# Six-axis arc welding robot arm

**Who needs it**
- A rental firm that lends welding cells to steel fabricators. The arms move often, run long shifts and meet new operators.
- 300 arms a year, each with wire feeder and torch. Controller, servo drives and welding source exist in separate cabinets.

**What it must do**
- Reach 2,000 mm from the vertical axis to the wrist centre.
- Carry 12 kg, torch included, centred up to 100 mm beyond the tool face and 50 mm aside.
- Turn the three main axes at 140°/s or more, and the wrist axes at 240°/s or more.
- Swing 280° about the base and turn the torch through 360°.
- Return to a taught point within 0.1 mm, approached from the same side.
- Keep welding current out of the arm.

**Hard use**
- Fixtures must not catch the torch cable as the arm works between them.
- If a main axis overruns at full speed and load, only small parts that can be renewed on site may be damaged.
- Positions must survive a battery change. Each axis must be re-zeroed without special measuring equipment.
- Indoor shops with spatter and grinding dust, 0 to 45 °C.

**What it must fit**
- Floor plate: four M16 anchors on a 270 mm square, with two stops 168 mm from its centre.
- Torch: air-cooled, 350 A, on a 97 mm shock sensor with a 70 mm pilot and four M5 screws on an 86 mm circle.
- Torch cable: 18 mm diameter, bent no tighter than three diameters.
- Supply: 220 V three-phase, 4.5 kVA.

**Moving it**
- At most 360 kg with feeder and torch.
- It must hang upright from one hoist.

**Design reasoning**

**Two metres from the shoulder**

I start with the arm stretched level, because that pose sizes the shoulder. With J2 170 mm ahead of the vertical axis, a 760 mm lower arm, and a wrist centre 1,052 mm ahead of J3 and 200 mm above it, the reach is 170 + 760 + √(1,052² + 200²) = 2,001 mm.

My mass estimates are 39 kg for the lower arm, 48 kg for the elbow with its drives and feeder, 19 kg for the forearm, 6 kg for the wrist and flange, and 12 kg of payload. About J3 that gives (48·0.08 + 19·0.73 + 6·1.13 + 12·1.27)·9.81 = 390 Nm. About J2 the same masses, moved out by 0.76 m, and the lower arm give 1,170 Nm.

A 3 kW motor of 14.3 Nm through 121:1, at 80% efficiency, holds 1,380 Nm at J2, so I need no balancing spring. I also weigh moving the J3 motor down to the shoulder and driving the elbow through a parallel link. That takes 6.4 kg off the elbow, or 6.4·0.76·9.81 = 48 Nm, but its rod would restrict the folding range. The motor stays at the elbow: 3.82 Nm through 153:1 holds 465 Nm.

The forearm tubes are aluminium A356. In iron they would be about 9 kg heavier and add some 110 Nm at J2, half of the margin there.

**Keeping the middle open**

A torch cable strapped outside the forearm would be simplest, but fixtures would catch it. I run it through J4, the forearm and the tool flange instead, and this decides the rest of the layout.

At J1 a coaxial motor would close the centre. The motor therefore stands 100 mm aside and drives a 27:73 gear pair, and the harness rises through a 50 mm liner. At J4 a belt drives a hollow strain wave reducer, and a 41 mm guide tube takes the torch cable and the wrist leads.

Driving J5 and J6 from behind the elbow would need nested shafts in that same bore. I put both 200 W motors crosswise in the wrist housing, above the cable. J5's belt runs in one cheek. J6's belt runs in the other, to a shaft on the J5 axis and a spiral mitre pair. J5 therefore turns the J6 input by its own angle, and the controller is set to take that out.

The cable leaves its tunnel round a nose of 43 mm radius. With the 2 mm liner and half the cable, its centreline bends at 54 mm, exactly three diameters. The narrowest place is 29 mm, at the wrist sleeve. That sleeve is 40 mm outside, so the usual 50 mm tool pattern, whose pilot is 31.5 mm, cannot fit. I use six M4 on a 56 mm circle and an adapter for the sensor.

The wrist holds its load. J5 needs 12·9.81·0.206 + 6·9.81·0.06 = 28 Nm and has 38.8 Nm. J4 sees little more with the wrist bent sideways and has 77.5 Nm. J6 needs 12·9.81·0.05 = 6 Nm and has 24.4 Nm.

J5's output is held by eight M4 screws. At 3 Nm each clamps about 3,750 N, so friction carries 8·3,750·0.15·0.0345 = 155 Nm against a 96 Nm peak. A thin ball bearing in the other cheek carries the other side of the wrist body. The main bearings inside the J1 to J3 reducers carry those links.

J1 has 1,700 Nm at peak. The stretched arm has about 200 kg m², so it reaches 150°/s in roughly 0.3 s. J2 and J3 run at 179 and 145°/s, and J4 to J6 at 315, 276 and 540°/s. For J6 that means 540/6·51 = 4,590 rpm, and 276/6 = 46 more while J5 turns, so its motor is ordered to 5,000 rpm.

**When somebody drives it into the end**

Rubber stops would throw the arm back, and would need about twice the stroke for the same peak force. Each main axis instead strikes a metal piece that crushes and is then replaced. The forces below are estimates still to be tested.

- J1 folds a steel box tube: 31 kN over 29 mm is 900 J, and the arm's spring takes perhaps 100 J. At 179°/s the arm would bring ½·200·3.12² = 970 J, and the rotor about 50 J more. At full stretch the tube would be slightly short.
- J2 crushes a soft aluminium block good for 1,100 J. About 740 J arrives, the rotor adds some 130 J, and a falling arm up to 1,170·0.014/0.114 = 144 J.
- J3 folds a steel cup: 18 kN over 14 mm is 250 J. At 162°/s about 210 J would arrive with the rotor, and a falling forearm adds up to 390·0.014/0.087 = 63 J, so the cup would be slightly short in the worst pose.

J1 and J3 are therefore held to 150 and 145°/s in their servo drives, which makes moves between welds a little slower. J1 then brings 1,020·(150/179)² = 720 J, against 900 J for its box tube alone, and J3 210·(145/162)² + 63 = 231 J, against 250 J for its cup. J2's block takes 1,014 J. A motor still driving at its peak would add 1,700·0.029/0.175 = 282 J at J1, 307 J at J2 and 129 J at J3, more than the stops can spare, so the drives must cut out at contact.

The J2 stop pushes with up to 100 kN at 114 mm, or 11.4 kNm. From that moment alone, two anchors 270 mm from the other pair pull 21 kN each, against a proof load of 91 kN for M16 of grade 8.8. The J2 reducer's main bearing takes the 100 kN too, so its static rating must be checked.

**Three hundred a year**

This volume pays for patterns but not for dies. The base is cast iron. It carries the J1 crash lug between two buttresses. The turret, lower arm and elbow are ductile iron, which is tougher under the stops' blows. All are sand cast, with 1 to 1.5° of draft on most drawn walls and 3 mm of stock on most machined faces. Both reducer seats of the lower arm are cut in one set-up, so J2 and J3 stay parallel. The A356 forearm tubes, wrist housing and wrist body are sand cast too.

Guards, tray and feeder shelf are laser-cut and bent. Shafts, flanges and pulleys are turned. The throat liner and battery clip are printed in PA12 powder, which saves two moulds.

Motors, reducers, belts, bearings and seals are bought. The J3 to J6 reducers are not stock sizes, so their maker must build them to my seats and confirm the ratings.

**Cables, current and batteries**

The J1 harness lies free for 520 mm. Turning 160° twists it 308° per metre, within the 360° of its robot cable. The wrist leads have 640 mm for J4's 190°, or 297° per metre. The main harness climbs inside the lower arm between clamps and loops freely at J2 and J3.

A phenolic plate and four bushes insulate the feeder. A phenolic adapter insulates the torch, and no screw or dowel passes from one of its faces to the other.

Two backup cells sit on a hatch behind four screws. Their board gives each its own fuse and diode, so that one holds while the other is changed.

**Putting it together**

J1 is built upside down: reducer into turret, then the base lowered on and screwed from above. Turned upright, it takes the J1 motor, the J2 drive and the lower arm. The elbow is built on a bench. Forearm, wrist, belts and harness follow, then covers, feeder and torch. The forearm screws lie between flanges and need a short key. Reamed 5 mm holes on both sides of every joint take a pin or a two-pin gauge for zeroing.

**Against the brief**

- Reach: met, at 2,001 mm. The front forearm tube is 260 mm long for this; with 258 mm the reach would be 170 + 760 + √(1,050² + 200²) = 1,999 mm, 1 mm short.
- Payload: met in torque on every axis, with the least margin at J2 and J3, once the makers confirm the reducers' ratings and the motors' at 45 °C.
- Speeds: met. The J1 motor needs 2,490 rpm and is ordered to 3,000; those of J4 to J6 need up to 4,640 rpm and are ordered to 5,000. The slowest main axis, J3, makes 145°/s against 140 and the slowest wrist axis 276°/s against 240.
- Ranges: met, with 320° at the base (280° asked) and 440° at the torch (360°).
- Repeatability: to be tested. The J1 gears have 0.2 mm of play, which is 0.2/73/36.75·2,000 = 0.15 mm at the wrist when the direction reverses.
- Overrun: to be tested on J1, J2 and J3. At 179 and 162°/s J1's stop would be about 2% short, and J3's about 8% when the forearm falls. At their limits of 150 and 145°/s, with the motors cut out, J1's has a fifth to spare on paper but J3's, like J2's, only 8% on estimated forces. The crash tests must settle it, and a piece that falls short be lengthened.
- Snagging: met along the forearm, which encloses the cable. It lies open just behind the elbow and in the wrist's fork, so to be tested there.
- Insulation: laid out, but not shown with grinding dust across the feeder's 3 mm plate; the resistance must be measured.
- Bend radius: met at the nose; to be tested at the ends of J5's travel, with the cable's life.
- Battery change and zeroing: met by the second cell and the reamed holes, but the pin and the two-pin gauges aren't in the model yet and must go with every arm.
- Floor plate and torch: met, with anchor holes on 270 mm, milled sides at 168 mm, a 70 mm recess and four M5 on 86 mm.
- Mass: met at a budget of 320 kg against 360 kg; the first arm must be weighed.
- Lifting: to be tested. Threads for two M12 eye bolts on the turret and an M8 one on the elbow are there to keep it upright.
- Supply: missed when J2 raises the stretched arm at 179°/s, which takes 1,170·3.12/0.8 = 4,560 W before the drives' losses, so the controller must slow J2 there; otherwise to be tested. The motors total 6.5 kW, so 4.5 kVA relies on their not all working hard together.
- Dust, spatter and temperature: to be tested.
- Long shifts: the life of reducers, bearings and belts has to be worked out.

One casting worries me. The J5 reducer's boss on the wrist housing is hard to feed and may hold a small void, so the first castings are X-rayed.

The crash tests of J1 to J3 must come before release.

design.py (build123d, millimetres) builds the pieces and their assembly, and ends with product, the parts list, where each made piece names the folder of its shop programs. Part 1 of 6:

FILE: design.py
"""Six-axis arc welding robot with a hollow wrist: 2,000 mm reach, 12 kg payload.

Each link is built about its own joint, with x forward, y along the J2 axis and z up.
"""
import functools
import math
from collections import Counter, namedtuple

from build123d import *


# ---------------------------------------------------------------- axes
J2_X, J2_Z = 170, 460
ARM_LENGTH = 760
ELBOW_RISE = 200
FOREARM_LENGTH = 1052
WRIST_LENGTH = 100
J3_Z = J2_Z + ARM_LENGTH
J4_Z = J3_Z + ELBOW_RISE
J5_X = J2_X + FOREARM_LENGTH
AT_J2, AT_J3, AT_WRIST = Pos(J2_X, 0, J2_Z), Pos(J2_X, 0, J3_Z), Pos(J5_X, 0, J4_Z)

# ---------------------------------------------------------------- shop sizes
STOCK = 3  # on the machined faces of a casting
DRAFT, LEAST_DRAFT = 1.5, 1
LEAN = math.tan(math.radians(LEAST_DRAFT))
LEAD = 0.5  # lead-in chamfer of seats and spigots
EDGE_BREAK = 0.3  # on the cut edges of plates that are too long to be tumbled
SLIP = 0.06  # a spigot is this much under its seat
TIGHT, BONDED = 0.012, 0.03  # over a bearing's size: its shaft (k5, m5), and its housing, which leaves room for retaining compound
CORD, CRUSH = 2, 2.75  # an O-ring in a chamfer of this size is squeezed 20% and fills 83% of it
THIN_CORD, RING_GROOVE = 1.5, 2  # the O-rings of the wrist, and the width of their groove
PITCH = {3: 0.5, 4: 0.7, 5: 0.8, 6: 1, 8: 1.25, 10: 1.5, 12: 1.75}
TAP_DRILL = {3: 2.5, 4: 3.3, 5: 4.2, 6: 5, 8: 6.8, 10: 8.5, 12: 10.2}
CLEARANCE = {3: 3.4, 4: 4.5, 5: 5.5, 6: 6.6, 8: 9, 10: 11, 12: 13.5}
COUNTERBORE = {3: 6.5, 4: 8, 5: 10, 6: 11, 8: 14, 10: 17, 12: 20}
CAP_HEAD = {3: (5.5, 2.5), 4: (7, 3), 5: (8.5, 4), 6: (10, 5), 8: (13, 6), 10: (16, 8), 12: (18, 10)}  # ISO 4762: head, key
BUTTON_HEAD = {4: (7.6, 2.2, 2.5), 5: (9.5, 2.75, 3), 6: (10.5, 3.3, 4), 8: (14, 4.4, 5)}  # ISO 7380: head, height, key
SCREW_FLANGE = (17.8, 1.5)  # ISO 7380-2, M8
REAM_STOCK, REAM_SHORT = 0.2, 0.6  # the drill before a reamer is this much smaller, and goes this much deeper
POINT = 0.3  # length of a drill's point, in diameters
DIAMOND_PLAY, DIAMOND_LAND, DIAMOND_WAIST = 0.03, 0.25, 0.7  # a diamond dowel's head is this much under its hole; its lands and its waist, in diameters
DIAMOND_PRESS = 0.02  # its shank is this much over its hole, p6 in H7


# ================================================================ planes and outlines
def level(z, x=0, y=0, way=1):
    """A plane square to z that looks up (1) or down (-1)."""
    return Plane((x, y, z), (1, 0, 0), (0, 0, way))


def side(y, x=0, z=0, way=-1):
    """A plane square to y that looks to the near side (-1) or the far side (1)."""
    return Plane((x, y, z), (1, 0, 0), (0, way, 0))


def cross(x, y=0, z=0, way=1):
    """A plane square to x that looks forward (1) or back (-1)."""
    return Plane((x, y, z), (0, 1, 0), (way, 0, 0))


def polar(radius, angle):
    return radius * math.cos(math.radians(angle)), radius * math.sin(math.radians(angle))


def spread(plane, points):
    return [Plane(plane.from_local_coords((u, v, 0)), plane.x_dir, plane.z_dir) for u, v in points]


def ring(plane, circle, count=0, first=0, angles=()):
    return spread(plane, [polar(circle / 2, a) for a in angles or [first + 360 * k / count for k in range(count)]])


def grid(u, v):
    return [(a * u, b * v) for a, b in ((1, 1), (-1, 1), (-1, -1), (1, -1))]


def flipped(plane):
    return Plane(plane.origin, plane.x_dir, -plane.z_dir)


def hull(circles, inset=0.0):
    """The face inside a band that runs anticlockwise round circles (u, v, radius); a negative radius is a hollow."""
    circles = [(Vector(u, v), r - inset if r else 0) for u, v, r in circles]
    runs = []
    for (a, ra), (b, rb) in zip(circles, circles[1:] + circles[:1]):
        out = (b - a).normalized().rotate(Axis.Z, -math.degrees(math.acos((ra - rb) / (b - a).length)))
        runs.append((a + out * ra, b + out * rb, (b - a + out * (rb - ra)).normalized()))
    edges = []
    for (start, end, way), (following, _, _) in zip(runs, runs[1:] + runs[:1]):
        edges.append(Edge.make_line(start, end))
        if (following - end).length > 1e-6:
            edges.append(Edge.make_tangent_arc(end, way, following))
    return Face(Wire(edges))


def cornered(corners):
    """The circles that round the corners (u, v, radius) of an anticlockwise polygon."""
    points, circles = [Vector(c[0], c[1]) for c in corners], []
    for k, corner in enumerate(corners):
        radius = corner[2] if len(corner) > 2 else 0
        back, on = (points[k - 1] - points[k]).normalized(), (points[(k + 1) % len(points)] - points[k]).normalized()
        centre = points[k] + (back + on).normalized() * (radius / math.sin(math.radians(back.get_angle(on) / 2))) if radius else points[k]
        circles.append((centre.X, centre.Y, math.copysign(radius, on.cross(back).Z)))
    return circles


def outline(corners, inset=0.0):
    return hull(cornered(corners), inset)


def oblong(u0, u1, v0, v1, radius=0):
    return outline([(u0, v0, radius), (u1, v0, radius), (u1, v1, radius), (u0, v1, radius)])


def prism(plane, face, height, taper=0, edge=0):
    """A face raised from a plane, with draft and a rounded top edge."""
    with BuildPart(mode=Mode.PRIVATE) as part:
        extrude(plane * face, height, dir=plane.z_dir, taper=taper)
        if edge:
            fillet(part.faces().sort_by(Axis(plane.origin, plane.z_dir))[-1].edges(), edge)
    return part.part.solid()


def parted(plane, face, height, edge=0):
    """A face in a casting's parting plane, raised to both sides with draft."""
    half = prism(plane, face, height, LEAST_DRAFT, edge)
    return half + half.mirror(plane)


def spun(profile, plane=Plane.XY):
    """The solid of revolution of a half section (radius, height, corner radius) about a plane's normal."""
    return Solid.revolve(Plane.XZ * outline(profile), 360, Axis.Z).moved(plane.location)


def rod(plane, d, start, end):
    return Solid.make_cylinder(d / 2, abs(end - start), plane.offset(min(start, end)))


def hollow(skin, room):
    add(skin)
    add(room, mode=Mode.SUBTRACT)


def blend(radius, *points):
    """Rounds the inside corners that run past these points."""
    for point in points:
        fillet(min(edges(), key=lambda edge: edge.distance_to(point)), radius)


def block(x0, x1, y0, y1, z0, z1):
    return Solid.make_box(x1 - x0, y1 - y0, z1 - z0, Plane((x0, y0, z0)))


def eased(rows, count):
    """Rows at even steps, on curves that pass through the given ones and never overshoot them."""
    steps = [b[0] - a[0] for a, b in zip(rows, rows[1:])]
    rates = [[(v - u) / h for u, v in zip(a, b)] for a, b, h in zip(rows, rows[1:], steps)]
    slopes = [rates[0], *([2 * p * q / (p + q) if p * q > 0 else 0 for p, q in zip(a, b)] for a, b in zip(rates, rates[1:])), rates[-1]]
    result = []
    for i in range(count):
        s, k = i * sum(steps) / (count - 1), 0
        while k < len(steps) - 1 and s > steps[k]:
            s, k = s - steps[k], k + 1
        t, h = s / steps[k], steps[k]
        result.append([(1 + 2 * t) * (1 - t) ** 2 * a + t * (1 - t) ** 2 * h * p + t * t * (3 - 2 * t) * b + t * t * (t - 1) * h * q
                       for a, b, p, q in zip(rows[k], rows[k + 1], slopes[k], slopes[k + 1])])
    return result


def flowing(rows, count, parting=None):
    """A smooth body along z through rows (z, x0, x1, y0, y1, corner radius); its flanks lean in from the parting y."""
    wires = []
    for z, x0, x1, y0, y1, r in eased(rows, count):
        if parting is None:
            section = oblong(x0, x1, y0, y1, r)
        else:
            near, far = (abs(y - parting) * math.tan(math.radians(2 * DRAFT)) for y in (y0, y1))
            section = outline([(x0 + near, y0, r), (x1 - near, y0, r), (x1, parting), (x1 - far, y1, r), (x0 + far, y1, r), (x0, parting)])
        wires.append(level(z) * section.outer_wire())
    return Solid.make_loft(wires)


# ================================================================ machined features
# Each feature cuts the piece that is being built and is noted in CUTS, from where the programs take it.
Cut = namedtuple("Cut", "kind plane d depth above lead more", defaults=(0, 0, None))
CUTS = []


def machine(cuts, tools):
    CUTS.extend(cuts)
    add(tools, mode=Mode.SUBTRACT)


def bore(planes, d, depth, above=STOCK + 1, lead=0.0, fit=False):
    """A flat-bottomed round pocket under each plane, and the stock above it."""
    planes = planes if isinstance(planes, list) else [planes]
    mouth = [(d / 2, -lead), (d / 2 + lead, 0), (d / 2 + lead, above)] if lead else [(d / 2, above)]
    tool = spun([(0, -depth), (d / 2, -depth), *mouth, (0, above)])
    machine([Cut("seat" if fit else "bore", p, d, depth, above, lead) for p in planes], [tool.moved(p.location) for p in planes])


def seat(plane, d, depth, lead=LEAD):
    """An H7 bore with a lead-in, in a face that is already machined."""
    bore(plane, d, depth, above=0.01, lead=lead, fit=True)


def spot_face(planes, d, above=STOCK + 1):
    bore(planes, d, 0, above)


def skim(plane, u0, u1, v0, v1, above=STOCK + 1):
    """A flat face, milled right across."""
    machine([Cut("flat", plane, 0, 0, above, 0, (u0, u1, v0, v1))], prism(plane, oblong(u0, u1, v0, v1), above))


def pocket(plane, circles, depth, above=0.01, cutter=6):
    """A pocket whose outline runs round circles."""
    machine([Cut("pocket", plane, cutter, depth, above, 0, circles)], prism(plane.offset(-depth), hull(circles), depth + above))


def spigot(plane, d, height, face_d):
    """A round boss left standing on a machined face."""
    tool = spun([(d / 2, 0), (face_d / 2, 0), (face_d / 2, height + STOCK + 1), (d / 2 - LEAD, height + STOCK + 1), (d / 2 - LEAD, height), (d / 2, height - LEAD)], plane)
    machine([Cut("spigot", plane, face_d, 0, height + STOCK + 1, LEAD, (d, height))], tool)


def drill(planes, d, depth, above=0.01):
    tool = spun([(0, -depth - POINT * d), (d / 2, -depth), (d / 2, above), (0, above)])
    machine([Cut("drill", p, d, depth, above) for p in planes], [tool.moved(p.location) for p in planes])


def tap(planes, m, depth, above=0.01):
    """Threads at their major diameter; the drill goes two pitches further."""
    core, end = TAP_DRILL[m], depth + 2 * PITCH[m]
    tool = spun([(0, -end - POINT * core), (core / 2, -end), (core / 2, -depth), (m / 2, -depth), (m / 2, above), (0, above)])
    machine([Cut("tap", p, m, depth, above) for p in planes], [tool.moved(p.location) for p in planes])


def ream(planes, d, depth, above=0.01):
    """H7 holes."""
    core, end = d - REAM_STOCK, depth + REAM_SHORT
    tool = spun([(0, -end - POINT * core), (core / 2, -end), (core / 2, -depth), (d / 2, -depth), (d / 2, above), (0, above)])
    machine([Cut("ream", p, d, depth, above) for p in planes], [tool.moved(p.location) for p in planes])


def line_bore(plane, d, depth):
    """A roughed seat, bored to H7 from its back, in one set-up with the seat that faces it."""
    machine([Cut("line_bore", plane, d, depth, 1)], rod(plane, d, 1, -depth))


class Fasteners:
    """A set of like screws or dowels, numbered on from the last set of that size."""
    sets, count = [], Counter()

    def __init__(self, name, planes, link):
        self.name, self.places = name, [link * p.location for p in planes]
        self.names = [f"{name}-{Fasteners.count[name] + k + 1}" for k in range(len(planes))]
        Fasteners.count[name] += len(planes)
        Fasteners.sets.append(self)

    @staticmethod
    def of(name):
        """All copies of one size, in the order of their numbers."""
        return [(place, s.shape()) for s in Fasteners.sets if s.name == name for place in s.places]

    def seats(self, piece=Pos()):
        return [Plane(piece.inverse() * p) for p in self.places]


class Dowels(Fasteners):
    """ISO 2338 m6 dowels, half in each of two pieces. Their seats are the joint face, which looks out of the piece that they are pressed into."""
    kind, room = "Dowel", 0.5  # each hole is reamed this much deeper than the dowel goes in

    def __init__(self, d, length, seats, link=Pos()):
        super().__init__(f"{self.kind} {d}x{length}", [p.offset(-length / 2) for p in seats], link)
        self.d, self.length = d, length

    def shape(self):
        return make_dowel(self.d, self.length)

    def seats(self, piece=Pos()):
        return [p.offset(self.length / 2) for p in super().seats(piece)]

    def ream(self, piece=Pos(), mate=False):
        ream([flipped(p) if mate else p for p in self.seats(piece)], self.d, self.length / 2 + self.room)

    def holes(self, piece=Pos()):
        """The mating holes in a bought unit."""
        add([rod(p, self.d, 0, self.length / 2 + self.room + 0.5) for p in self.seats(piece)], mode=Mode.SUBTRACT)


class DiamondDowels(Dowels):
    """Dowels whose free half is relieved toward the joint's axis and away from it: the pilot centres the joint, and they only clock it. They fill both blind holes."""
    kind, room = "Diamond dowel", 0

    def __init__(self, d, length, seats, link=Pos()):
        super().__init__(d, length, [Plane(p.origin, (p.origin.X, p.origin.Y, 0), p.z_dir) for p in seats], link)

    def shape(self):
        return make_diamond_dowel(self.d, self.length)


class Screws(Fasteners):
    """Screws by the planes that their heads bear on, and the grip from there to the thread. Cap screws are of grade 12.9, the others of 10.9.
    The earth screws have toothed washers; all others are set in medium thread adhesive. In aluminium M3 is tightened to 1.2, M4 to 3, M5 to 6 and M8 to 22 Nm.
    M5 on a spacer is tightened to 3 Nm, and M3 on acetal to 0.12 Nm."""

    def __init__(self, m, length, grip, seats, link=Pos(), kind="Screw"):
        super().__init__(f"{kind} M{m}x{length}", seats, link)
        self.m, self.length, self.grip, self.kind = m, length, grip, kind

    def shape(self):
        return make_screw(self.kind, self.m, self.length)

    def mouths(self, piece=Pos()):
        return [p.offset(-self.grip) for p in self.seats(piece)]

    def points(self, piece):
        return [(p.origin.X, p.origin.Y) for p in self.seats(piece)]

    @property
    def thread(self):
        return math.ceil(self.length - self.grip + 1.5 * PITCH[self.m])

    def clear(self, piece=Pos(), sunk=0, above=0.01, through=None):
        """Clearance holes in the piece that stands at that place, counterbored if the heads are sunk."""
        if sunk:
            bore([p.offset(sunk) for p in self.seats(piece)], COUNTERBORE[self.m], sunk, above)
        drill(self.seats(piece), CLEARANCE[self.m], (through or self.grip) + 0.5)

    def tap(self, piece=Pos(), depth=None):
        tap(self.mouths(piece), self.m, depth or self.thread)

    def threads(self, piece):
        """The same holes, as a bought unit lists them."""
        return [{"male": False, "d": self.m, "pitch": PITCH[self.m], "from": tuple(p.origin), "to": tuple(p.offset(-self.thread).origin)}
                for p in self.mouths(piece)]


# ================================================================ sheet metal
# A panel is a flat face; each flap is bent from its edge a-b, and is drawn with u along that edge and v away from it.
Panel = namedtuple("Panel", "face flaps", defaults=((),))
Flap = namedtuple("Flap", "a b angle panel")
Blank = namedtuple("Blank", "thickness radius panel")


def pierced(face, holes):
    return face.cut(*[Pos(u, v) * Face(Wire.make_circle(d / 2)) for u, v, d in holes]).face()


def hinge_of(flap):
    """The frame at a flap's root: x along the bend, y out of the panel."""
    along = (Vector(flap.a) - Vector(flap.b)).normalized()
    return Plane(Vector(flap.b), along, (0, 0, 1)), (Vector(flap.a) - Vector(flap.b)).length


def folded(sheet, panel=None, place=Pos()):
    """The solids of a panel, its bends and its flaps."""
    panel, t = panel or sheet.panel, sheet.thickness
    solids = [Solid.extrude(panel.face, (0, 0, t)).moved(place)]
    for flap in panel.flaps:
        root, width = hinge_of(flap)
        centre = t + sheet.radius if flap.angle > 0 else -sheet.radius
        axis = Axis((0, 0, centre), (math.copysign(1, flap.angle), 0, 0))
        solids.append(Solid.revolve(Plane.XZ * oblong(0, width, 0, t), abs(flap.angle), axis).moved(place * root.location))
        solids += folded(sheet, flap.panel, place * root.location * Pos(0, 0, centre) * Rot(flap.angle, 0, 0) * Pos(0, 0, -centre))
    return solids


# ================================================================ bought drives, catalogue sizes
Motor = namedtuple("Motor", "flange circle bolt pilot pilot_h shaft shaft_l key end_screw ear stator brake encoder encoder_d")
J1_MOTOR = Motor(130, 145, 8, 110, 6, 22, 55, 8, 6, 12, 80, 32, 37, 72)
J2_MOTOR = Motor(130, 145, 8, 110, 6, 22, 55, 8, 6, 12, 133, 34, 36, 72)
J3_MOTOR = Motor(110, 130, 8, 95, 5, 19, 55, 6, 6, 12, 125, 32, 42, 76)
J4_MOTOR = Motor(60, 70, 4, 50, 3, 14, 30, 5, 5, 7, 56, 26, 17, 40)
WRIST_MOTOR = Motor(60, 70, 4, 50, 3, 14, 30, 5, 5, 7, 46, 26, 22, 40)
KEY_RISE = {5: 2, 6: 2.5, 8: 3}  # DIN 6885: how far a key stands over its shaft

# A solid-shaft cycloidal reducer: case flange and its length, case spigot and its length, carrier and how far it stands out, input sleeve, grease room behind it
Cycloid = namedtuple("Cycloid", "flange flange_l spigot spigot_l carrier proud sleeve gap")
J2_GEAR = Cycloid(189, 25, 156, 48, 140, 7, 35, 3)
J3_GEAR = Cycloid(148, 24, 118, 28, 106, 7, 30, 6)
J1_RATIO, J2_RATIO, J3_RATIO, J4_RATIO, J5_RATIO, J6_RATIO = 36.75, 121, 153, 81, 81, 51

# ================================================================ base and J1
FOOT, FOOT_H, FOOT_BACK, FOOT_R = 165, 22, -170, 14  # half width, thickness, rear edge, corner
DATUM_PAD, DATUM_X, DATUM_Y = 3, 45, -46  # its two milled sides lie against the stops of the floor plate
ANCHOR_PITCH, ANCHOR_HOLE, ANCHOR_FACE, ANCHOR_SINK = 270, 18, 32, 2
DRUM_R, DRUM_TOP, DRUM_INSIDE = 155, 166, 138
BASE_PARTING = 6
BOX_BACK, BOX_TOP, BOX_WALL, BOX_DEPTH, BOX_END, BOX_BLEND = -278, 148, 15, 50, -162, 35
BOX_PLAN = [(BOX_BACK, -162, 3), (-212, -162, 5), (-188, -110, 8), (-110, -96, 3), (-110, 96, 3), (-188, 110, 8), (-212, 162, 5), (BOX_BACK, 162, 3)]
LOOP_ROOM, LOOP_ROOM_Z = [(-248, -140, 8), (-217, -140, 8), (-198, -98, 8), (-198, 98, 8), (-217, 140, 8), (-248, 140, 8)], (13, 127)  # for the cables' service loops
DECK_UNDER, DECK_TOP = 52, 80  # the floor that carries the J1 reducer
J1_CARRIER_D, J1_CASE_D, J1_SPIGOT_D = 170, 250, 210
J1_FLANGE_Z, SKIRT_Z, J1_CASE_TOP = 112, 140, 148
TUBE_D, TUBE_BORE, TUBE_FLANGE, TUBE_FLANGE_H = 60, 54, 86, 5
TUBE_TOP, TUBE_LINER_BORE, TUBE_LINER_H = 219, 50, 4
LINER_SPACER, LINER_SPACER_HOLE = (5.3, 7), 7.5  # steel spacers carry the tube's screws through the liner's flange
J1_MODULE, J1_PINION_TEETH, J1_WHEEL_TEETH, BACKLASH = 2, 27, 73, 0.1
J1_MOTOR_ANGLE = 135
J1_MOTOR_AT = polar(J1_MODULE * (J1_PINION_TEETH + J1_WHEEL_TEETH) / 2, J1_MOTOR_ANGLE)
J1_SLEEVE_D, J1_SLEEVE_BORE, J1_SLEEVE_TOP = 82, 62, 165
J1_WHEEL_Z, J1_WHEEL_WIDTH, J1_BEARING_Z = 168, 18, 190
THIN_BEARING = (80, 100, 10)  # 6816
WHEEL_END = J1_BEARING_Z + THIN_BEARING[2]
SHAFT_BEARING = (15, 28, 7)  # 6902
# In an overrun of J1 the turret's dog folds a length of steel box tube against a cast lug: 31 kN over 29 mm, or 900 J, and the arm's spring takes 100 J more.
# The screw's access hole starts the first fold and keeps the peak under 38 kN: 140 MPa in the lug, and half of the lower arm's plastic moment. The box is then renewed
CRASH_SECTION, CRASH_WALL, CRASH_R, CRASH_L, CRASH_SCREW, CRASH_GAP = (20, 15), 2, 3, 40, 6.5, 0.8  # the screw's distance from the lug's end, and the gap to the lug as cast
J1_STOP_R, J1_STOP_Z, J1_LUG_ANGLE, J1_LUG_SPREAD, J1_LUG_TOP, J1_LUG_FILLET = 175, 153, 180, 19.5, 168.5, 4
J1_BUTTRESSES = [(-148, -161, 28), (-197, -220, 42)]  # a wall across each end of the lug: from x, to x, half width

# ================================================================ turret and J2
DISC_R, DISC_UNDER, DISC_TOP, SKIRT_R = 150, 169, 217, 135
LEDGE_Z, LEDGE_H = 183, 12
TURRET_PARTING = LEDGE_Z - LEDGE_H
LEDGE_PLAN = [(-135, -112, 22), (-60, -100, 20), (-60, 120, 20), (-165, 152, 22), (-205, 152, 22), (-200, 60, -36), (-150, -40, 20)]
WALL_OUTSIDE = [(147, 210), (147, 220, 6), (116, 275, 120), (94, 390)]  # the turret's wall: radius, height
WALL = 30
WALL_SIDE = [(-5, 200), (170, 200), (170, 386), (88, 386, 5), (64, 338, 40), (-5, 292, 6)]
FAR_WALL_X = 32
WALL_BLEND = [(222, 145, 12), (246, 132, 45), (275, 117.5, 80), (310, 109, 95), (350, 101.5, 90), (388, 94, 70)]  # into the post: height, wall radius, blend radius
POST_ROWS = [(206, 70, 177, -68, 40, 10), (225, 70, 186, -67, 38, 10), (262, 70, 201, -66, 28, 10), (330, 74, 228, -66, 2, 10),
             (392, 84, 254, -66, -18, 10), (440, 100, 250, -65, -20, 10)]
POST_ROOM = [(236, 40, 168, -46, 16, 8), (262, 40, 180, -46, 8, 8), (300, 40, 194, -46, -6, 8), (340, 40, 208, -46, -22, 8)]
LUG_AT, LUG_R, LUG_Z, LUG_H = (110, 148), 26, 208, 13  # for two M12 eye bolts; the sling's third leg goes to the elbow
J1_DOG, J1_DOG_TIP, J1_DOG_TAPER = (164, 190, 20, 153.5, 250), 10, 22  # from x, to x, half width, from z, to z; the half width of its tip, and the height over which it narrows
J2_BOSS_R, J2_BOSS_Y, J2_CASE_Y = 99, -15, -70
J2_PAD_R, J2_MOTOR_Y = 88, -2  # the motor's pad
# In an overrun of J2 a dog crushes a block of soft aluminium against a cast lug: 1,100 J at half its length, with 100 kN. The block is then renewed
STOP_WIDTH, STOP_LENGTH, STOP_H, STOP_GRIP = 25, 28, 20, 12
J2_STOP_R, J2_STOP_Y, J2_LUG_ANGLE, J2_LUG_SPREAD = 114, -95, 136, 32
J2_DOG_ANGLES, J2_DOG_HALF, J2_DOG_Y = (-68, 225), 22, -92
POST_CLAMP_AT = (64, -24, 370)
J1_SEAL, J2_SEAL, J3_SEAL, J4_SEAL, J6_SEAL = (60, 75, 8), (35, 52, 7), (30, 47, 7), (110, 140, 12), (35, 42, 4)  # lip seals, each open toward its grease
SHAFT_SEAL = (18, 30, 5)  # on the J6 shaft, between the gear room and its bearings
J1_MOTOR_SEAL = (28, 40, 7)  # pressed into its seat in the J1 motor's nose, which stands in the grease of the J1 gear room
HUB_RING, HUB_RING_DEPTH = 50, 1.5  # the O-ring between a carrier and the arm, squeezed 25%

# ================================================================ lower arm, about J2
ARM_PARTING = -122
ARM_ROWS = [(0, -88, 86, -132, -99, 7), (60, -107, 68, -133, -99, 8), (100, -115, 35, -135, -98, 10), (145, -115, 4, -140, -96, 12),
            (190, -113, -14, -146, -95, 12), (290, -108, -16, -152, -95, 12), (415, -108, -16, -155, -96, 12), (525, -110, -14, -156, -98, 12),
            (588, -102, -6, -157, -100, 12), (637, -86, 12, -157, -104, 11), (690, -71, 34, -156, -112, 8), (750, -64, 56, -150, -116, 5)]
ARM_ROOM = [(185, -99, -28, -131, -109, 7), (290, -94, -30, -138, -109, 7), (415, -94, -30, -141, -110, 7), (525, -96, -28, -142, -112, 7),
            (595, -87, -19, -143, -114, 7)]
ARM_WINDOWS = [(-64, 215, 255), (-60, 525, 565)]  # cable windows on the inner side: x, from z, to z
ARM_WINDOW_R, GROMMET_H, GROMMET_Y = 24, 10, (-97, -100.5)
TRUNK_D, TRUNK_PITCH = (14, 11), 17  # the power and the signal trunk
J2_HUB_R, J2_HUB_IN, J2_HUB_OUT = 92, -97, -134
J3_HUB_R, J3_HUB_IN, J3_HUB_OUT = 72, -114, -152
J2_CAP_D, J2_CAP_H = 134.4, 5
J3_CAP_D, J3_CAP_H, J3_CAP_SPIGOT, J3_CAP_SINK = 116, 12, 106.4, 4.5
# Each cap screws into its hub's grease outlet with a stem, in thread sealant, and is tightened to 10 Nm on a land round it. The room behind it breathes through the gap round its spigot
STEM_M, STEM_L, STEM_RELIEF, CAP_LAND, CAP_GAP = 12, 12, (9.4, 3), (24, 0.5), 0.2
CAP_NOTCH, CAP_NOTCH_DEPTH = [(J2_CAP_D / 2 + u, 0, 2.5) for u in (1, 5)], 2  # two in the J2 cap's rim take a pin spanner, as the pockets of the J3 cap do
CAP_POCKET, CAP_POCKET_DEPTH = [(0, -31, 4), (-22, -44, 3), (0, -22, 30), (22, -44, 3)], 7
J2_POCKET, J2_POCKET_Y = [(-62, 100, 37), (-64, 52, 10), (20, 58, 18), (-44, 110, 32)], -112
J3_POCKET, J3_POCKET_Y = [(-57, 638, 13), (-33, 636, 15), (8, 704, 8), (-48, 712, 8)], -130
GUIDE_X, GUIDE_Z, GUIDE_Y = -62, 360, -200  # the cable guide, cast on
GUIDE_FOOT, GUIDE_TOP, GUIDE_SHOULDER, GUIDE_WAY = 44, 27, -178, (44, 34)  # half widths; its opening
CLAMP_X, CLAMP_Z, CLAMP_Y = -64, (260, 471), -157
CLAMP_PITCH, CLAMP_WIDTH, CLAMP_H = 56, 22, 5
J3_STOP_R, J3_STOP_ANGLES, J3_STOP_Y = 87, (0, 80), -70
J3_DOG_ANGLE, J3_DOG_SPREAD, J3_DOG_Y, J3_LUG_Y = -105, 12, -90, -71.5  # the buffers pass over the dog's foot, and the lug on it carries two cups
BUFFER_D, BUFFER_H, BUFFER_WEB, BUFFER_SINK, BUFFER_BOSS = 20, 18, 12, 24, 28  # a steel pin, sunk at its full diameter; its screw only keeps it in
# In an overrun of J3 a buffer folds a steel cup: 18 kN over 14 mm, or 250 J. The cup is then renewed
CUP_D, CUP_WALL, CUP_L, CUP_DEPTH, CUP_SINK, CUP_Y = 14, 1.5, 28, 23.5, 4, -80.5
CUP_SPREAD, CUP_STAND = 24, 3.2  # each lies along the buffer's path at mid-stroke; the buffer meets it 1.5 degrees beyond the range of J3
ARM_CLAMP_AT, ARM_CLAMP_SIZE, ARM_CLAMP_PITCH, ARM_CLAMP_RISE = [(-93, 176), (-98, 606)], (56, 20, 24), 44, 12  # y and z of the trunks' clamps beyond each window
ARM_RIB, ARM_RIB_X = [(-104, 62), (-80, 84, 10), (-80, 122, 30), (-104, 215)], (-110, -88)  # y and z: it stiffens the arm behind its lower pocket

# ================================================================ elbow and J4, about J3
J3_BOSS_R, J3_CASE_Y, J3_MOTOR_Y = 85, -88, 0
WEB_H, WEB_TOP = 60, 100  # its far face lies in the parting plane
WEB_SIDE = [(-84, -30, 30), (-45, -83, 40), (51, -83, 25), (243, 109, 8), (243, 160, 8), (105, 160, 8), (105, WEB_TOP, 8), (-48, WEB_TOP, 8), (-48, 66, 8), (-84, 25, 20)]
WEB_POCKET, WEB_FLOOR = [(104, -4, 6), (216, 108, 6), (60, 84, 6), (88, 45, 30)], -38
BARREL_R, BARREL_BACK, BARREL_FRONT, ELBOW_SIDE = 77, 92, 246, -84
SIDE_BOTTOM, SIDE_TOP = 112, 270
GRIP_D, GRIP_H = 149, 6  # the two reducer bosses are cast high, to be held by
JUNCTION_X, JUNCTION_Y = 170, 80  # the pad of the harness connector
BRACKET_PAD_X = -92
BELT_FLOOR, BELT_ROOM_R, BELT_WINDOW = 129, 66, 58
J4_BODY_D, J4_FLANGE_D, J4_OUTPUT_D, J4_SHAFT_D, J4_BORE = 112, 136, 92, 62, 46  # the J4 reducer
J4_SHAFT_X, J4_BODY_X, J4_FLANGE_X, J4_FLANGE_L, J4_OUTPUT_X = 114, 138, 182, 12, 204
J4_TEETH, J4_SPAN = 42, 117.5  # belt 5M-445
COVER_Y, COVER_WALL, COVER_EDGE = -164, 4, 18
COVER_SIDE = [(14, 86, 24), (76, 40, 24), (140, SIDE_BOTTOM, 12), (BARREL_FRONT, SIDE_BOTTOM, 36), (BARREL_FRONT, SIDE_TOP, 28), (92, SIDE_TOP, 36), (85, 166, 50)]
COVER_LOBE, COVER_LOBE_D, COVER_LOBE_H = (221, 146), 60, 72  # the swelling at its lower front corner
DUCT_END = [(2, 163), (160, 44), (290, 44), (290, 300), (2, 300)]  # the first side ends the cover's cable duct
COVER_SCREW_AT, COVER_BOSS_R = [(140, 261), (180, 261), (237, 218), (237, 178), (158, 121)], 6
REAR_COVER_H, REAR_COVER_R, LEAD_GROMMET_AT, LEAD_GROMMET_D = 3, 71.5, (72, 129), 16
J4_CLAMP_FOOT, J4_CLAMP_Z, J4_CLAMP_X = 5, 17, (66, 59, 52, 45, 38)  # where it holds the five leads that go through J4

# ================================================================ forearm, about J3
ROOT_X, ROOT_LENGTH, EXTENSION_LENGTH = 261, 153, 260
FLANGE_D, FOREARM_D, FOREARM_BORE = 150, 104, 80
END_FLANGE, MID_FLANGE, FOREARM_CIRCLE = 14, 17, 128
FLANGE_FACE_D, FLANGE_EDGE = 109, 4  # the screw heads' face ends at this diameter
FOREARM_SPIGOT, FOREARM_SPIGOT_L = 92, 4
FOREARM_ANGLES = [a + 90 * k for k in range(4) for a in (30, 60)]
BAND_Y, BAND_HALF = 52.5, 21  # the flat band along each side
GUIDE_TUBE_D, GUIDE_TUBE_BORE, GUIDE_TUBE_FLANGE, OUTPUT_FLOOR_X = 45, 41, 61, 216
GUIDE_TUBE_END = OUTPUT_FLOOR_X + 3
DIVIDER_H, TORCH_WAY, TORCH_DROP, LEADS_RISE, LEAD_PITCH = 10, 36, 16, 19, 9

# ================================================================ wrist, about the wrist centre
WRIST_BACK = ROOT_X + ROOT_LENGTH + EXTENSION_LENGTH - FOREARM_LENGTH
CHEEK_R, CHEEK_IN, CHEEK_FLOOR, CHEEK_SEAT, CHEEK_OUT, RIM = 60, 52, 60, 62, 76, 7
WRIST_SIDE = [(0, 0, CHEEK_R), (-290, -102, 200), (WRIST_BACK + 47, 53, 45), (WRIST_BACK + 16, -3, 14), (-340, 5, 22), (-266, -82, -90)]
WRIST_SCREW_NEAR = [(-374, 36), (-333, 94), (-232, 91), (-130, 71), (-34, 56), (46, -17), (-55, -42), (-158, -14), (-261, 12), (-346, -11)]
BOX_FRONT, FORK_R = -145, 10  # where the motor box ends and the fork begins, and the fork's corners
NOSE_R, TONGUE_HALF = 43, 40  # the tunnel's roof sweeps up into the fork, under the liner's tongue: the torch cable bends round it at three diameters
NOSE_X = BOX_FRONT - NOSE_R
THROAT_R, TUNNEL_R, MOTOR_FLOOR = 67, 49, 6
LINER_X, LINER_WALL, LINER_GAP = (-338, NOSE_X - 2), 2, 0.5
LINER_SIDE = [(-372, -90), (-314, -27, 120), (-258, -5, 60), (-170, -12), (-170, 10), (-372, 10)]
THROAT_SIDE = [(WRIST_BACK - 10, -90), (-368, -90), (-312, -28, 120), (-250, -2), (-250, 90), (WRIST_BACK - 10, 90)]
J6_MOTOR_AT, J5_MOTOR_AT = (-200, 45), (-285, 54)  # belts 5M-530 and 5M-700
WRIST_TEETH = 24
WRIST_COVER_Y, BULGE_Y, BULGE_R, WRIST_COVER_WALL = 87, 104, 32, 4
EAR_R, EAR_OUT, EAR_IN = 54, 50, 37
EAR_PAD = (48, 57.5, -12, 4)  # on the near ear's rim: from x, to x, from z, to z
BODY_HALF, BODY_BOTTOM, BODY_TOP, BODY_R, WRIST_PLATE_H = 64, -84, -45.5, 22, 8
MITRE_MODULE, MITRE_TEETH, MITRE_FACE, MITRE_BACK, MITRE_SPIRAL, SHIM_H = 1.5, 40, 8, 39, 20, 0.5
GEAR_ROOM_D, GEAR_ROOM_END, GEAR_WALL = 66, 21, 5
TRUNNION_RING, TRUNNION_RING_Y, COLLAR_H, COLLAR_RING, COLLAR_GAP = 61.5, 45, 2, 45, 1.15  # O-rings of the J6 gear room
TRUNNION_IN, TRUNNION_OUT, EAR_BEARING_Y, SHAFT_BEARING_Y = 41, 69, 56, (47, 59)
J5_FLANGE_D, J5_BODY_D, J5_OUTPUT_D, J5_FLANGE_L, J5_OUTPUT_Y = 100, 86, 80, 8, 47  # the J5 reducer
J5_CAM_D, J5_OUTPUT_CIRCLE, J5_OUTPUT_END = 61, 69, 69  # size 25
J6_CASE_D, J6_CASE_TOP, J6_OUTPUT_D, J6_SHAFT_D, J6_BORE = 88, -50, 66, 47, 41  # the J6 reducer
TOOL_FLANGE_D, TOOL_CIRCLE, TOOL_PILOT, TOOL_PIN_ANGLE = 66, 56, 45, 13

# ================================================================ torch, down from the tool flange
ADAPTER_D, ADAPTER_H = 100, 18
SENSOR_D, SENSOR_H, SENSOR_CIRCLE, BOOT_H, HOLDER_H = 97, 47, 86, 54, 60
NECK_D, NECK_KNEE, NECK_BEND, NECK_ANGLE = 20, 59, 70, 31
NECK_RUN, INSULATOR_L, NOZZLE_L = 83, 26, 85

# ================================================================ belt drives
BELT_PITCH, BELT_WIDTH, BELT_BACK, CORD_RISE = 5, 9, 1.6, 0.57  # HTD 5M
GROOVE_D, GROOVE_DEPTH, GROOVE_FLANK, GROOVE_TIP = 3.2, 2.2, 6, 0.5  # its groove: round bottom, depth, the angle at which each flank opens, tip radius
PULLEY_HUB_D, PULLEY_START, PULLEY_RIM, PULLEY_END = 24, 4, 17, 30.5  # from the motor's face
PULLEY_FLANGE, DISC_H, PINION_WASHER_H = 2, 2, 4
INNER_RING_D, PULLEY_NOSE = 18.5, 1  # the hub's nose bears on a shaft's shoulder, or on the inner ring of a 6902
PLATE_H, PLATE_SLIDE, WASHER_H = 5, 2, 0.8

INPUT_GEAR_L = 23  # of a cycloidal reducer's input gear, beyond the motor's shaft

# ================================================================ guards and brackets
TRAY_H, TRAY_BACK, TRAY_NEAR, TRAY_FAR, TRAY_FRONT, TRAY_LEAN = 3, -166, -149.5, 105, -75, 18
GUARD_H, GUARD_Y, GUARD_TOP, BACK_PLATE_Y = 6, 115, 549, 195
GUARD_EDGE, TRIM_L, TRIM_BEAD, TRIM_LEG = [(-98, 363), (-222, 489)], 160, 6, 10  # the J2 loop slides on a trim along this edge
PLATE_BEND = 10  # the inner radius of bends in 6 mm plate
HARNESS_CLAMP_AT, ELBOW_CLAMP_AT = (-240, 147), (-110, 50)
LEAD_CLAMP_AT, LEAD_CLAMP_H, J4_LEADS_X, J4_LEADS_Z = (60, -32), 24, (75, 69), 118
BRACKET_H, SHELF_H, SHELF_Z, SHELF_EAR_Y = 6, 4, 126, -60
SHELF_SCREW_AT = [(-174, 83), (-150, 72), (-125, 83)]
KNOB_X, ROLLER_X, ROLLER_D, FEEDER_TOP = (-203, -57), (-155, -105), 30, 226
GEARBOX_SCREW_AT = [(-141, 204), (-141, 191), (-100, 204)]
FEEDER_FOOT, INSULATION_H, BUSH_D, BUSH_COLLAR = (-212, -10, -42, 26), 3, 10, (22, 4)  # a plate and four bushes insulate the feeder from the arm
FEEDER_WASHER = (18, 1.6)  # ISO 7093 M6
FEEDER_SEAT = FEEDER_WASHER[1] + BUSH_COLLAR[1] + SHELF_H
# The six cables of J1, as they lie in their two clamps: diameter, place across, row
BUNDLE, BUNDLE_ROW, BUNDLE_Z, BUNDLE_GRIP = [(8, 8, 1), (6, -8, 1), (9, 23, 0), (6, -20, 0), (TRUNK_D[0], 8, 0), (TRUNK_D[1], -8, 0)], 15, 22, 12
# Behind the connector plate each lies in a loop, power to the far side and signals to the near, so that the plate comes 100 back: y and z at its insert, x and outer y of the loop
SERVICE_LOOPS = [(46, 95, -236, 110), (22, 84, -206, 79), (28, 110, -220, 120)]
BASE_CLAMP_L, POST_CLAMP_H, POST_CLAMP_ROW = 16, 24, 12

# ================================================================ connector plate
PANEL_H, PANEL_HALF, INSERT_L = 4, (158, 68), 18
GASKET_H, SPACER_D, SPACER_H = 5, 7, 3.5  # the spacers let the foam be squeezed 30% against the unmachined casting
CONNECTOR_X, CONNECTOR_CUTOUT = (-36, 36), (35, 82)  # heavy-duty connectors, size 16B
HATCH_X, HATCH_H, HATCH_HALF, HATCH_WINDOW, HATCH_SCREW_AT = -102, 3, (42, 64), (33, 50), grid(30, 57)  # it carries the backup cells and their board
BATTERY_Y, BATTERY_D, BATTERY_L, CLIP_H, CLIP_EAR, CLIP_SCREW_X = 21, 18.5, 50, 2, 3, 26
BOARD_Y, BOARD_SIZE, BOARD_H, STANDOFF_L, STANDOFF_D = -31.5, (56, 34), 1.6, 12, 4.2
BOARD_R, BOARD_HOLES, BOARD_PLUG_X, BOARD_PLUG_Y, BOARD_OUT_AT = 2, grid(23, 12), (-9, 9), 10, (9, -11)

# ================================================================ places
J1_MOTOR_PLACE = Pos(*J1_MOTOR_AT, DISC_TOP) * Rot(0, 0, J1_MOTOR_ANGLE + 180) * Rot(180, 0, 0)
J2_MOTOR_PLACE = AT_J2 * side(J2_MOTOR_Y).location * Rot(0, 0, 180)
J3_MOTOR_PLACE = AT_J3 * side(J3_MOTOR_Y).location * Rot(0, 0, 90)
J4_MOTOR_PLACE = AT_J3 * Plane((BELT_FLOOR, -J4_SPAN, ELBOW_RISE), (0, 0, -1), (-1, 0, 0)).location
J5_MOTOR_PLACE, J6_MOTOR_PLACE = (AT_WRIST * Plane((x, way * CHEEK_SEAT, z), (x, 0, z), (0, way, 0)).location for (x, z), way in ((J5_MOTOR_AT, 1), (J6_MOTOR_AT, -1)))
J2_GEAR_PLACE = AT_J2 * side(J2_CASE_Y).location
J3_GEAR_PLACE = AT_J3 * side(J3_CASE_Y).location
J4_AXIS = AT_J3 * cross(0, 0, ELBOW_RISE).location
ROOT_PLACE = J4_AXIS * Pos(0, 0, ROOT_X)
EXTENSION_PLACE = ROOT_PLACE * Pos(0, 0, ROOT_LENGTH)
FAR_AXIS, NEAR_AXIS = (AT_WRIST * side(0, way=way).location for way in (1, -1))
TOOL_PLACE = AT_WRIST * Pos(0, 0, -WRIST_LENGTH)
J5_PULLEY_PLACE, J6_PULLEY_PLACE = (Pos(-x, 0, -z) * place for (x, z), place in ((J5_MOTOR_AT, J5_MOTOR_PLACE), (J6_MOTOR_AT, J6_MOTOR_PLACE)))
PANEL_PLACE = Plane((BOX_BACK - SPACER_H, 0, 77), (0, -1, 0), (-1, 0, 0)).location
CLAMP_PLACES = Pos(*HARNESS_CLAMP_AT, GUARD_TOP - GUARD_H), AT_J3 * Pos(*ELBOW_CLAMP_AT, SHELF_Z - SHELF_H)
EARTH_PLACES = PANEL_PLACE * level(0, 0, 0, -1).location, level(DECK_UNDER, -52, 0, -1).location * Rot(0, 0, 90), AT_J2 * side(-96.5, -62, 315, 1).location
GROMMET_PLACES = [AT_J2 * side(y, x, (low + high) / 2).location for y, (x, low, high) in zip(GROMMET_Y, ARM_WINDOWS)]
LEAD_CLAMP_PLACE = AT_J3 * Pos(0, 0, WEB_TOP) * Rot(LEAST_DRAFT, 0, 0) * Pos(LEAD_CLAMP_AT)
TRIM_ENDS = [Vector(x, GUARD_Y - GUARD_H / 2, z) for x, z in GUARD_EDGE]
TRIM_PLACE = Plane((TRIM_ENDS[0] + TRIM_ENDS[1]) / 2, Vector(0, 1, 0).cross(TRIM_ENDS[1] - TRIM_ENDS[0]), TRIM_ENDS[1] - TRIM_ENDS[0]).location
JUNCTION_PLACE = AT_J3 * side(JUNCTION_Y, JUNCTION_X, ELBOW_RISE, 1).location
DIVIDER_PLACE = EXTENSION_PLACE * Pos(0, 0, EXTENSION_LENGTH - FOREARM_SPIGOT_L - 1 - DIVIDER_H)
HATCH_PLACE = PANEL_PLACE * Pos(HATCH_X, 0, PANEL_H + SPACER_H)
BOARD_PLACE = HATCH_PLACE * Pos(0, BOARD_Y, HATCH_H - STANDOFF_L) * Rot(0, 180, 0)


def motor_screws(motor, place, length):
    return Screws(motor.bolt, length, motor.ear, ring(level(-motor.ear, way=-1), motor.circle, 4, 45), place)


def in_threes(plane, circle, step):
    """A cycloidal carrier's holes: three groups of three, between its cranks."""
    return ring(plane, circle, angles=[a + b for a in (30, 150, 270) for b in (-step, 0, step)])


def stop_seats(plane, radius, lug_angle, lug_spread, reach):
    """Two places beside a lug, each that far ahead of the dog as it strikes; y points from the dog to the lug."""
    return [Plane(plane.location * Rot(0, 0, lug_angle - way * lug_spread) * Pos(radius, way * reach) * Rot(0, 0, 90 - 90 * way)) for way in (1, -1)]


def rim_points(near, inset):
    rim = hull(WRIST_SIDE, inset).outer_wire()
    return [tuple(round(v, 1) for v in tuple(rim.distance_to_with_closest_points(p)[1])[:2]) for p in near]


J1_STOPS = stop_seats(level(J1_STOP_Z), J1_STOP_R, J1_LUG_ANGLE, J1_LUG_SPREAD, J1_DOG_TIP + CRASH_L - CRASH_SCREW)
J2_STOPS = stop_seats(side(J2_STOP_Y, way=1), J2_STOP_R, -J2_LUG_ANGLE, J2_LUG_SPREAD, J2_DOG_HALF + STOP_LENGTH / 2)
J3_STOPS = ring(side(J3_STOP_Y), 2 * J3_STOP_R, angles=J3_STOP_ANGLES)
J3_CUP_SEATS = stop_seats(side(CUP_Y, 0, ARM_LENGTH), J3_STOP_R, J3_DOG_ANGLE, CUP_SPREAD, CUP_STAND + CUP_L)

J3_CUPS = [Plane(p.origin, p.x_dir, -p.y_dir) for p in J3_CUP_SEATS]
ARM_CLAMPS = [side(y, window[0], z, 1) for (y, z), window in zip(ARM_CLAMP_AT, ARM_WINDOWS)]
WRIST_SCREW_AT = rim_points(WRIST_SCREW_NEAR, 5)
WRIST_PLATE_SLOTS = [(39, 11), (39, -11), (-39, 0)]
J4_PLATE_SLOTS = [(48, -51), (-48, -51), (0, -46)]

# ================================================================ screws, sizes
J1_CARRIER_SCREWS = Screws(10, 45, DECK_TOP - DECK_UNDER, ring(level(DECK_UNDER, way=-1), 140, 12, 15))
J1_CASE_SCREWS = Screws(10, 45, SKIRT_Z - J1_FLANGE_Z, ring(level(J1_FLANGE_Z, way=-1), 232, angles=[22.5 * k - J1_MOTOR_ANGLE for k in range(1, 16)]))
TUBE_SCREWS = Screws(5, 16, TUBE_FLANGE_H + TUBE_LINER_H, ring(level(DECK_UNDER - TUBE_FLANGE_H - TUBE_LINER_H, way=-1), 74, 4, 45))
J1_WHEEL_SCREWS = Screws(4, 40, WHEEL_END - J1_SLEEVE_TOP, ring(level(WHEEL_END), 71, 8))
J1_MOTOR_SCREWS = motor_screws(J1_MOTOR, J1_MOTOR_PLACE, 25)
J1_STOP_SCREWS = Screws(4, 10, CRASH_WALL, [p.offset(CRASH_WALL) for p in J1_STOPS], kind="Button screw")
BASE_CLAMP_SCREWS = Screws(5, 20, BUNDLE_GRIP, [cross(BOX_END - BUNDLE_GRIP, y, 58, -1) for y in (-24, 24)])
POST_CLAMP_SCREWS = Screws(5, 20, BUNDLE_GRIP, [cross(-BUNDLE_GRIP, y, 0, -1) for y in (-31, 35)], Pos(POST_CLAMP_AT))
PANEL_SCREWS = Screws(5, 16, PANEL_H + SPACER_H, spread(level(PANEL_H), [*grid(150, 62), (0, 62), (0, -62)]), PANEL_PLACE)
J2_CASE_SCREWS = Screws(8, 30, 16, ring(level(16), 172, 16, 11.25), J2_GEAR_PLACE)
J2_MOTOR_SCREWS = motor_screws(J2_MOTOR, J2_MOTOR_PLACE, 20)
J2_HUB_SCREWS = Screws(12, 30, 14, in_threes(level(J2_GEAR.flange_l + J2_GEAR.proud + 14), 104, 26), J2_GEAR_PLACE)
J2_STOP_SCREWS = Screws(5, 20, STOP_GRIP, [p.offset(STOP_GRIP) for p in J2_STOPS], AT_J2)
CLAMP_SCREWS = Screws(5, 12, CLAMP_H, [side(CLAMP_Y - CLAMP_H, CLAMP_X + way * CLAMP_PITCH / 2, z) for z in CLAMP_Z for way in (-1, 1)], AT_J2, "Button screw")
J3_CASE_SCREWS = Screws(6, 30, 17, ring(level(17), 133, 12, 15), J3_GEAR_PLACE)
J3_MOTOR_SCREWS = motor_screws(J3_MOTOR, J3_MOTOR_PLACE, 25)
J3_HUB_SCREWS = Screws(10, 35, 18, in_threes(level(J3_GEAR.flange_l + J3_GEAR.proud + 18), 82, 28), J3_GEAR_PLACE)
ARM_CLAMP_SCREWS = Screws(5, 20, BUNDLE_GRIP, [p for clamp in ARM_CLAMPS for p in ring(clamp.offset(BUNDLE_GRIP), ARM_CLAMP_PITCH, 2)], AT_J2)
J3_STOP_SCREWS = Screws(6, 45, BUFFER_WEB + BUFFER_SINK, [p.offset(BUFFER_WEB) for p in J3_STOPS], AT_J3)
J4_CASE_SCREWS = Screws(5, 20, J4_FLANGE_L, ring(level(J4_FLANGE_X + J4_FLANGE_L), 125, 12, 15), J4_AXIS)
J4_OUTPUT_SCREWS = Screws(6, 25, OUTPUT_FLOOR_X - J4_OUTPUT_X, ring(level(OUTPUT_FLOOR_X), 76, 12, 15), J4_AXIS)
J4_PULLEY_SCREWS = Screws(3, 25, 15, ring(level(J4_SHAFT_X - 15, way=-1), 53, 6), J4_AXIS)
GUIDE_TUBE_SCREWS = Screws(3, 8, GUIDE_TUBE_END - OUTPUT_FLOOR_X, ring(level(GUIDE_TUBE_END), 54, 3, 90), J4_AXIS)
J4_MOTOR_SCREWS = motor_screws(J4_MOTOR, J4_MOTOR_PLACE, 12)
J4_PLATE_SCREWS = Screws(4, 12, PLATE_H + WASHER_H, spread(level(PLATE_H + WASHER_H), J4_PLATE_SLOTS), J4_MOTOR_PLACE)
COVER_SCREWS = Screws(4, 60, 52, spread(side(ELBOW_SIDE - 52), COVER_SCREW_AT), AT_J3)
REAR_COVER_SCREWS = Screws(4, 10, REAR_COVER_H, spread(level(BARREL_BACK - REAR_COVER_H, way=-1), [(0, -REAR_COVER_R), (0, REAR_COVER_R), (-68, -64.5), (-70, 70)]), J4_AXIS, "Button screw")
J4_CLAMP_SCREWS = Screws(4, 16, REAR_COVER_H + J4_CLAMP_FOOT, ring(level(BARREL_BACK - REAR_COVER_H - J4_CLAMP_FOOT, way=-1), 2 * REAR_COVER_R, angles=(-30, 30)), J4_AXIS)
ROOT_SCREWS = Screws(8, 25, END_FLANGE, ring(level(END_FLANGE), FOREARM_CIRCLE, angles=FOREARM_ANGLES), ROOT_PLACE, "Flange screw")
MID_SCREWS = Screws(8, 30, MID_FLANGE, ring(level(MID_FLANGE), FOREARM_CIRCLE, angles=FOREARM_ANGLES), EXTENSION_PLACE, "Flange screw")
FRONT_SCREWS = Screws(8, 25, END_FLANGE - 2, ring(level(EXTENSION_LENGTH - END_FLANGE + 2, way=-1), FOREARM_CIRCLE, angles=FOREARM_ANGLES), EXTENSION_PLACE, "Flange screw")
J5_MOTOR_SCREWS, J6_MOTOR_SCREWS = (motor_screws(WRIST_MOTOR, place, 12) for place in (J5_MOTOR_PLACE, J6_MOTOR_PLACE))
J5_PLATE_SCREWS, J6_PLATE_SCREWS = (Screws(4, 12, PLATE_H + WASHER_H, spread(level(PLATE_H + WASHER_H), WRIST_PLATE_SLOTS), place) for place in (J5_MOTOR_PLACE, J6_MOTOR_PLACE))
NEAR_COVER_SCREWS, FAR_COVER_SCREWS = (Screws(4, 12, 5, [side(way * (CHEEK_OUT + 5), x, z, way) for x, z in WRIST_SCREW_AT], AT_WRIST) for way in (-1, 1))
J5_CASE_SCREWS = Screws(3, 14, J5_FLANGE_L, ring(level(CHEEK_SEAT + J5_FLANGE_L), 93, 12, 15), FAR_AXIS)
J5_OUTPUT_SCREWS = Screws(4, 25, 15, ring(level(J5_OUTPUT_Y + 15), J5_OUTPUT_CIRCLE, 8, 22.5), FAR_AXIS)
TRUNNION_SCREWS = Screws(3, 25, TRUNNION_OUT - EAR_OUT, ring(level(TRUNNION_OUT), 72, 8, 22.5), NEAR_AXIS)
WRIST_PLATE_SCREWS = Screws(5, 12, 3, spread(level(BODY_BOTTOM - 3, way=-1), grid(50, 36)), AT_WRIST)
J6_CASE_SCREWS = Screws(3, 14, 4.5, ring(level(BODY_BOTTOM - 4.5, way=-1), 79, 8, 22.5), AT_WRIST)
FLANGE_SCREWS = Screws(4, 16, 9, ring(level(BODY_BOTTOM - 11, way=-1), TOOL_CIRCLE, 6, 30), AT_WRIST)
ADAPTER_SCREWS = Screws(4, 16, 8 + WASHER_H, ring(level(-8 - WASHER_H, way=-1), TOOL_CIRCLE, 6), TOOL_PLACE)
SENSOR_SCREWS = Screws(5, 20, 10, ring(level(-ADAPTER_H - 10, way=-1), SENSOR_CIRCLE, 4, 45), TOOL_PLACE)
TRAY_SCREWS = Screws(6, 12, TRAY_H, spread(level(LEDGE_Z + TRAY_H), [(-142, -108), (-112, -122), (-153, -62)]), kind="Button screw")
GUARD_SCREWS = Screws(6, 20, 2 * GUARD_H, spread(level(LEDGE_Z + 2 * GUARD_H), [(-205, 152), (-170, 152)]))
BRACKET_SCREWS = Screws(6, 16, BRACKET_H, [cross(BRACKET_PAD_X - BRACKET_H, -22, z, -1) for z in (14, 42)], AT_J3)
SHELF_SCREWS = Screws(6, 10, SHELF_H, spread(side(SHELF_EAR_Y), SHELF_SCREW_AT), AT_J3, "Button screw")
FEEDER_SCREWS = Screws(6, 20, FEEDER_SEAT + INSULATION_H, [level(SHELF_Z - FEEDER_SEAT, x, y, -1) for x in (-200, -70) for y in (-30, 14)], AT_J3, "Button screw")
JUNCTION_SCREWS = Screws(4, 12, 4, [side(JUNCTION_Y + 4, JUNCTION_X + 5, ELBOW_RISE + z, 1) for z in (-34, 34)], AT_J3)
HARNESS_CLAMP_SCREWS = Screws(6, 20, GUARD_H, [level(GUARD_TOP, *HARNESS_CLAMP_AT)], kind="Button screw")
ELBOW_CLAMP_SCREWS = Screws(6, 16, SHELF_H, [level(SHELF_Z, *ELBOW_CLAMP_AT)], AT_J3, "Button screw")
LEAD_CLAMP_SCREWS = Screws(4, 30, LEAD_CLAMP_H, [level(LEAD_CLAMP_H)], LEAD_CLAMP_PLACE)
ROLLER_SCREWS = Screws(5, 12, 0, [side(7, x, ELBOW_RISE + way * ROLLER_D / 2, 1) for x in ROLLER_X for way in (-1, 1)], AT_J3, "Button screw")
LINER_SCREWS = Screws(4, 6, LINER_WALL, [level(-LINER_WALL, -200, y, -1) for y in (-28, 28)], AT_WRIST, "Button screw")
CONNECTOR_SCREWS = Screws(4, 8, 4, [level(PANEL_H + 4, x + u, v) for x in CONNECTOR_X for u, v in grid(16, 51.5)], PANEL_PLACE)
CLIP_SCREWS = Screws(4, 6, CLIP_EAR, [level(-CLIP_EAR, way * CLIP_SCREW_X, BATTERY_Y, -1) for way in (-1, 1)], HATCH_PLACE, "Button screw")
HATCH_SCREWS = Screws(5, 10, HATCH_H + SPACER_H, spread(level(HATCH_H), HATCH_SCREW_AT), HATCH_PLACE, "Button screw")
PANEL_EARTH_SCREW, BASE_EARTH_SCREW, ARM_EARTH_SCREW = (Screws(4, length, 1 + WASHER_H, [level(1 + WASHER_H)], place, "Button screw") for place, length in zip(EARTH_PLACES, (6, 8, 8)))
BOARD_SCREWS = Screws(3, 8, BOARD_H, spread(level(BOARD_H), BOARD_HOLES), BOARD_PLACE)
J1_PINION_SCREWS = Screws(6, 16, 1 + PINION_WASHER_H, [level(J1_MOTOR.shaft_l + 1 + PINION_WASHER_H)], J1_MOTOR_PLACE)
J2_INPUT_SCREWS, J3_INPUT_SCREWS = (Screws(6, 35, INPUT_GEAR_L, [level(motor.shaft_l + INPUT_GEAR_L)], place) for motor, place in ((J2_MOTOR, J2_MOTOR_PLACE), (J3_MOTOR, J3_MOTOR_PLACE)))
J4_END_SCREW, J5_END_SCREW, J6_END_SCREW, J5_INPUT_SCREW, J6_SHAFT_SCREW = (  # tightened to 2.5 Nm
    Screws(5, 12, PULLEY_END + DISC_H - WRIST_MOTOR.shaft_l, [level(PULLEY_END + DISC_H)], place, "Button screw")
    for place in (J4_MOTOR_PLACE, J5_MOTOR_PLACE, J6_MOTOR_PLACE, J5_PULLEY_PLACE, J6_PULLEY_PLACE))

# ================================================================ dowels
J1_DOWEL = DiamondDowels(8, 21, [level(DECK_TOP, 70)])
J2_DOWEL, J3_DOWEL = (DiamondDowels(8, 21, [level(gear.flange_l + gear.proud, 0, r, -1)], place) for gear, r, place in ((J2_GEAR, 52, J2_GEAR_PLACE), (J3_GEAR, 41, J3_GEAR_PLACE)))
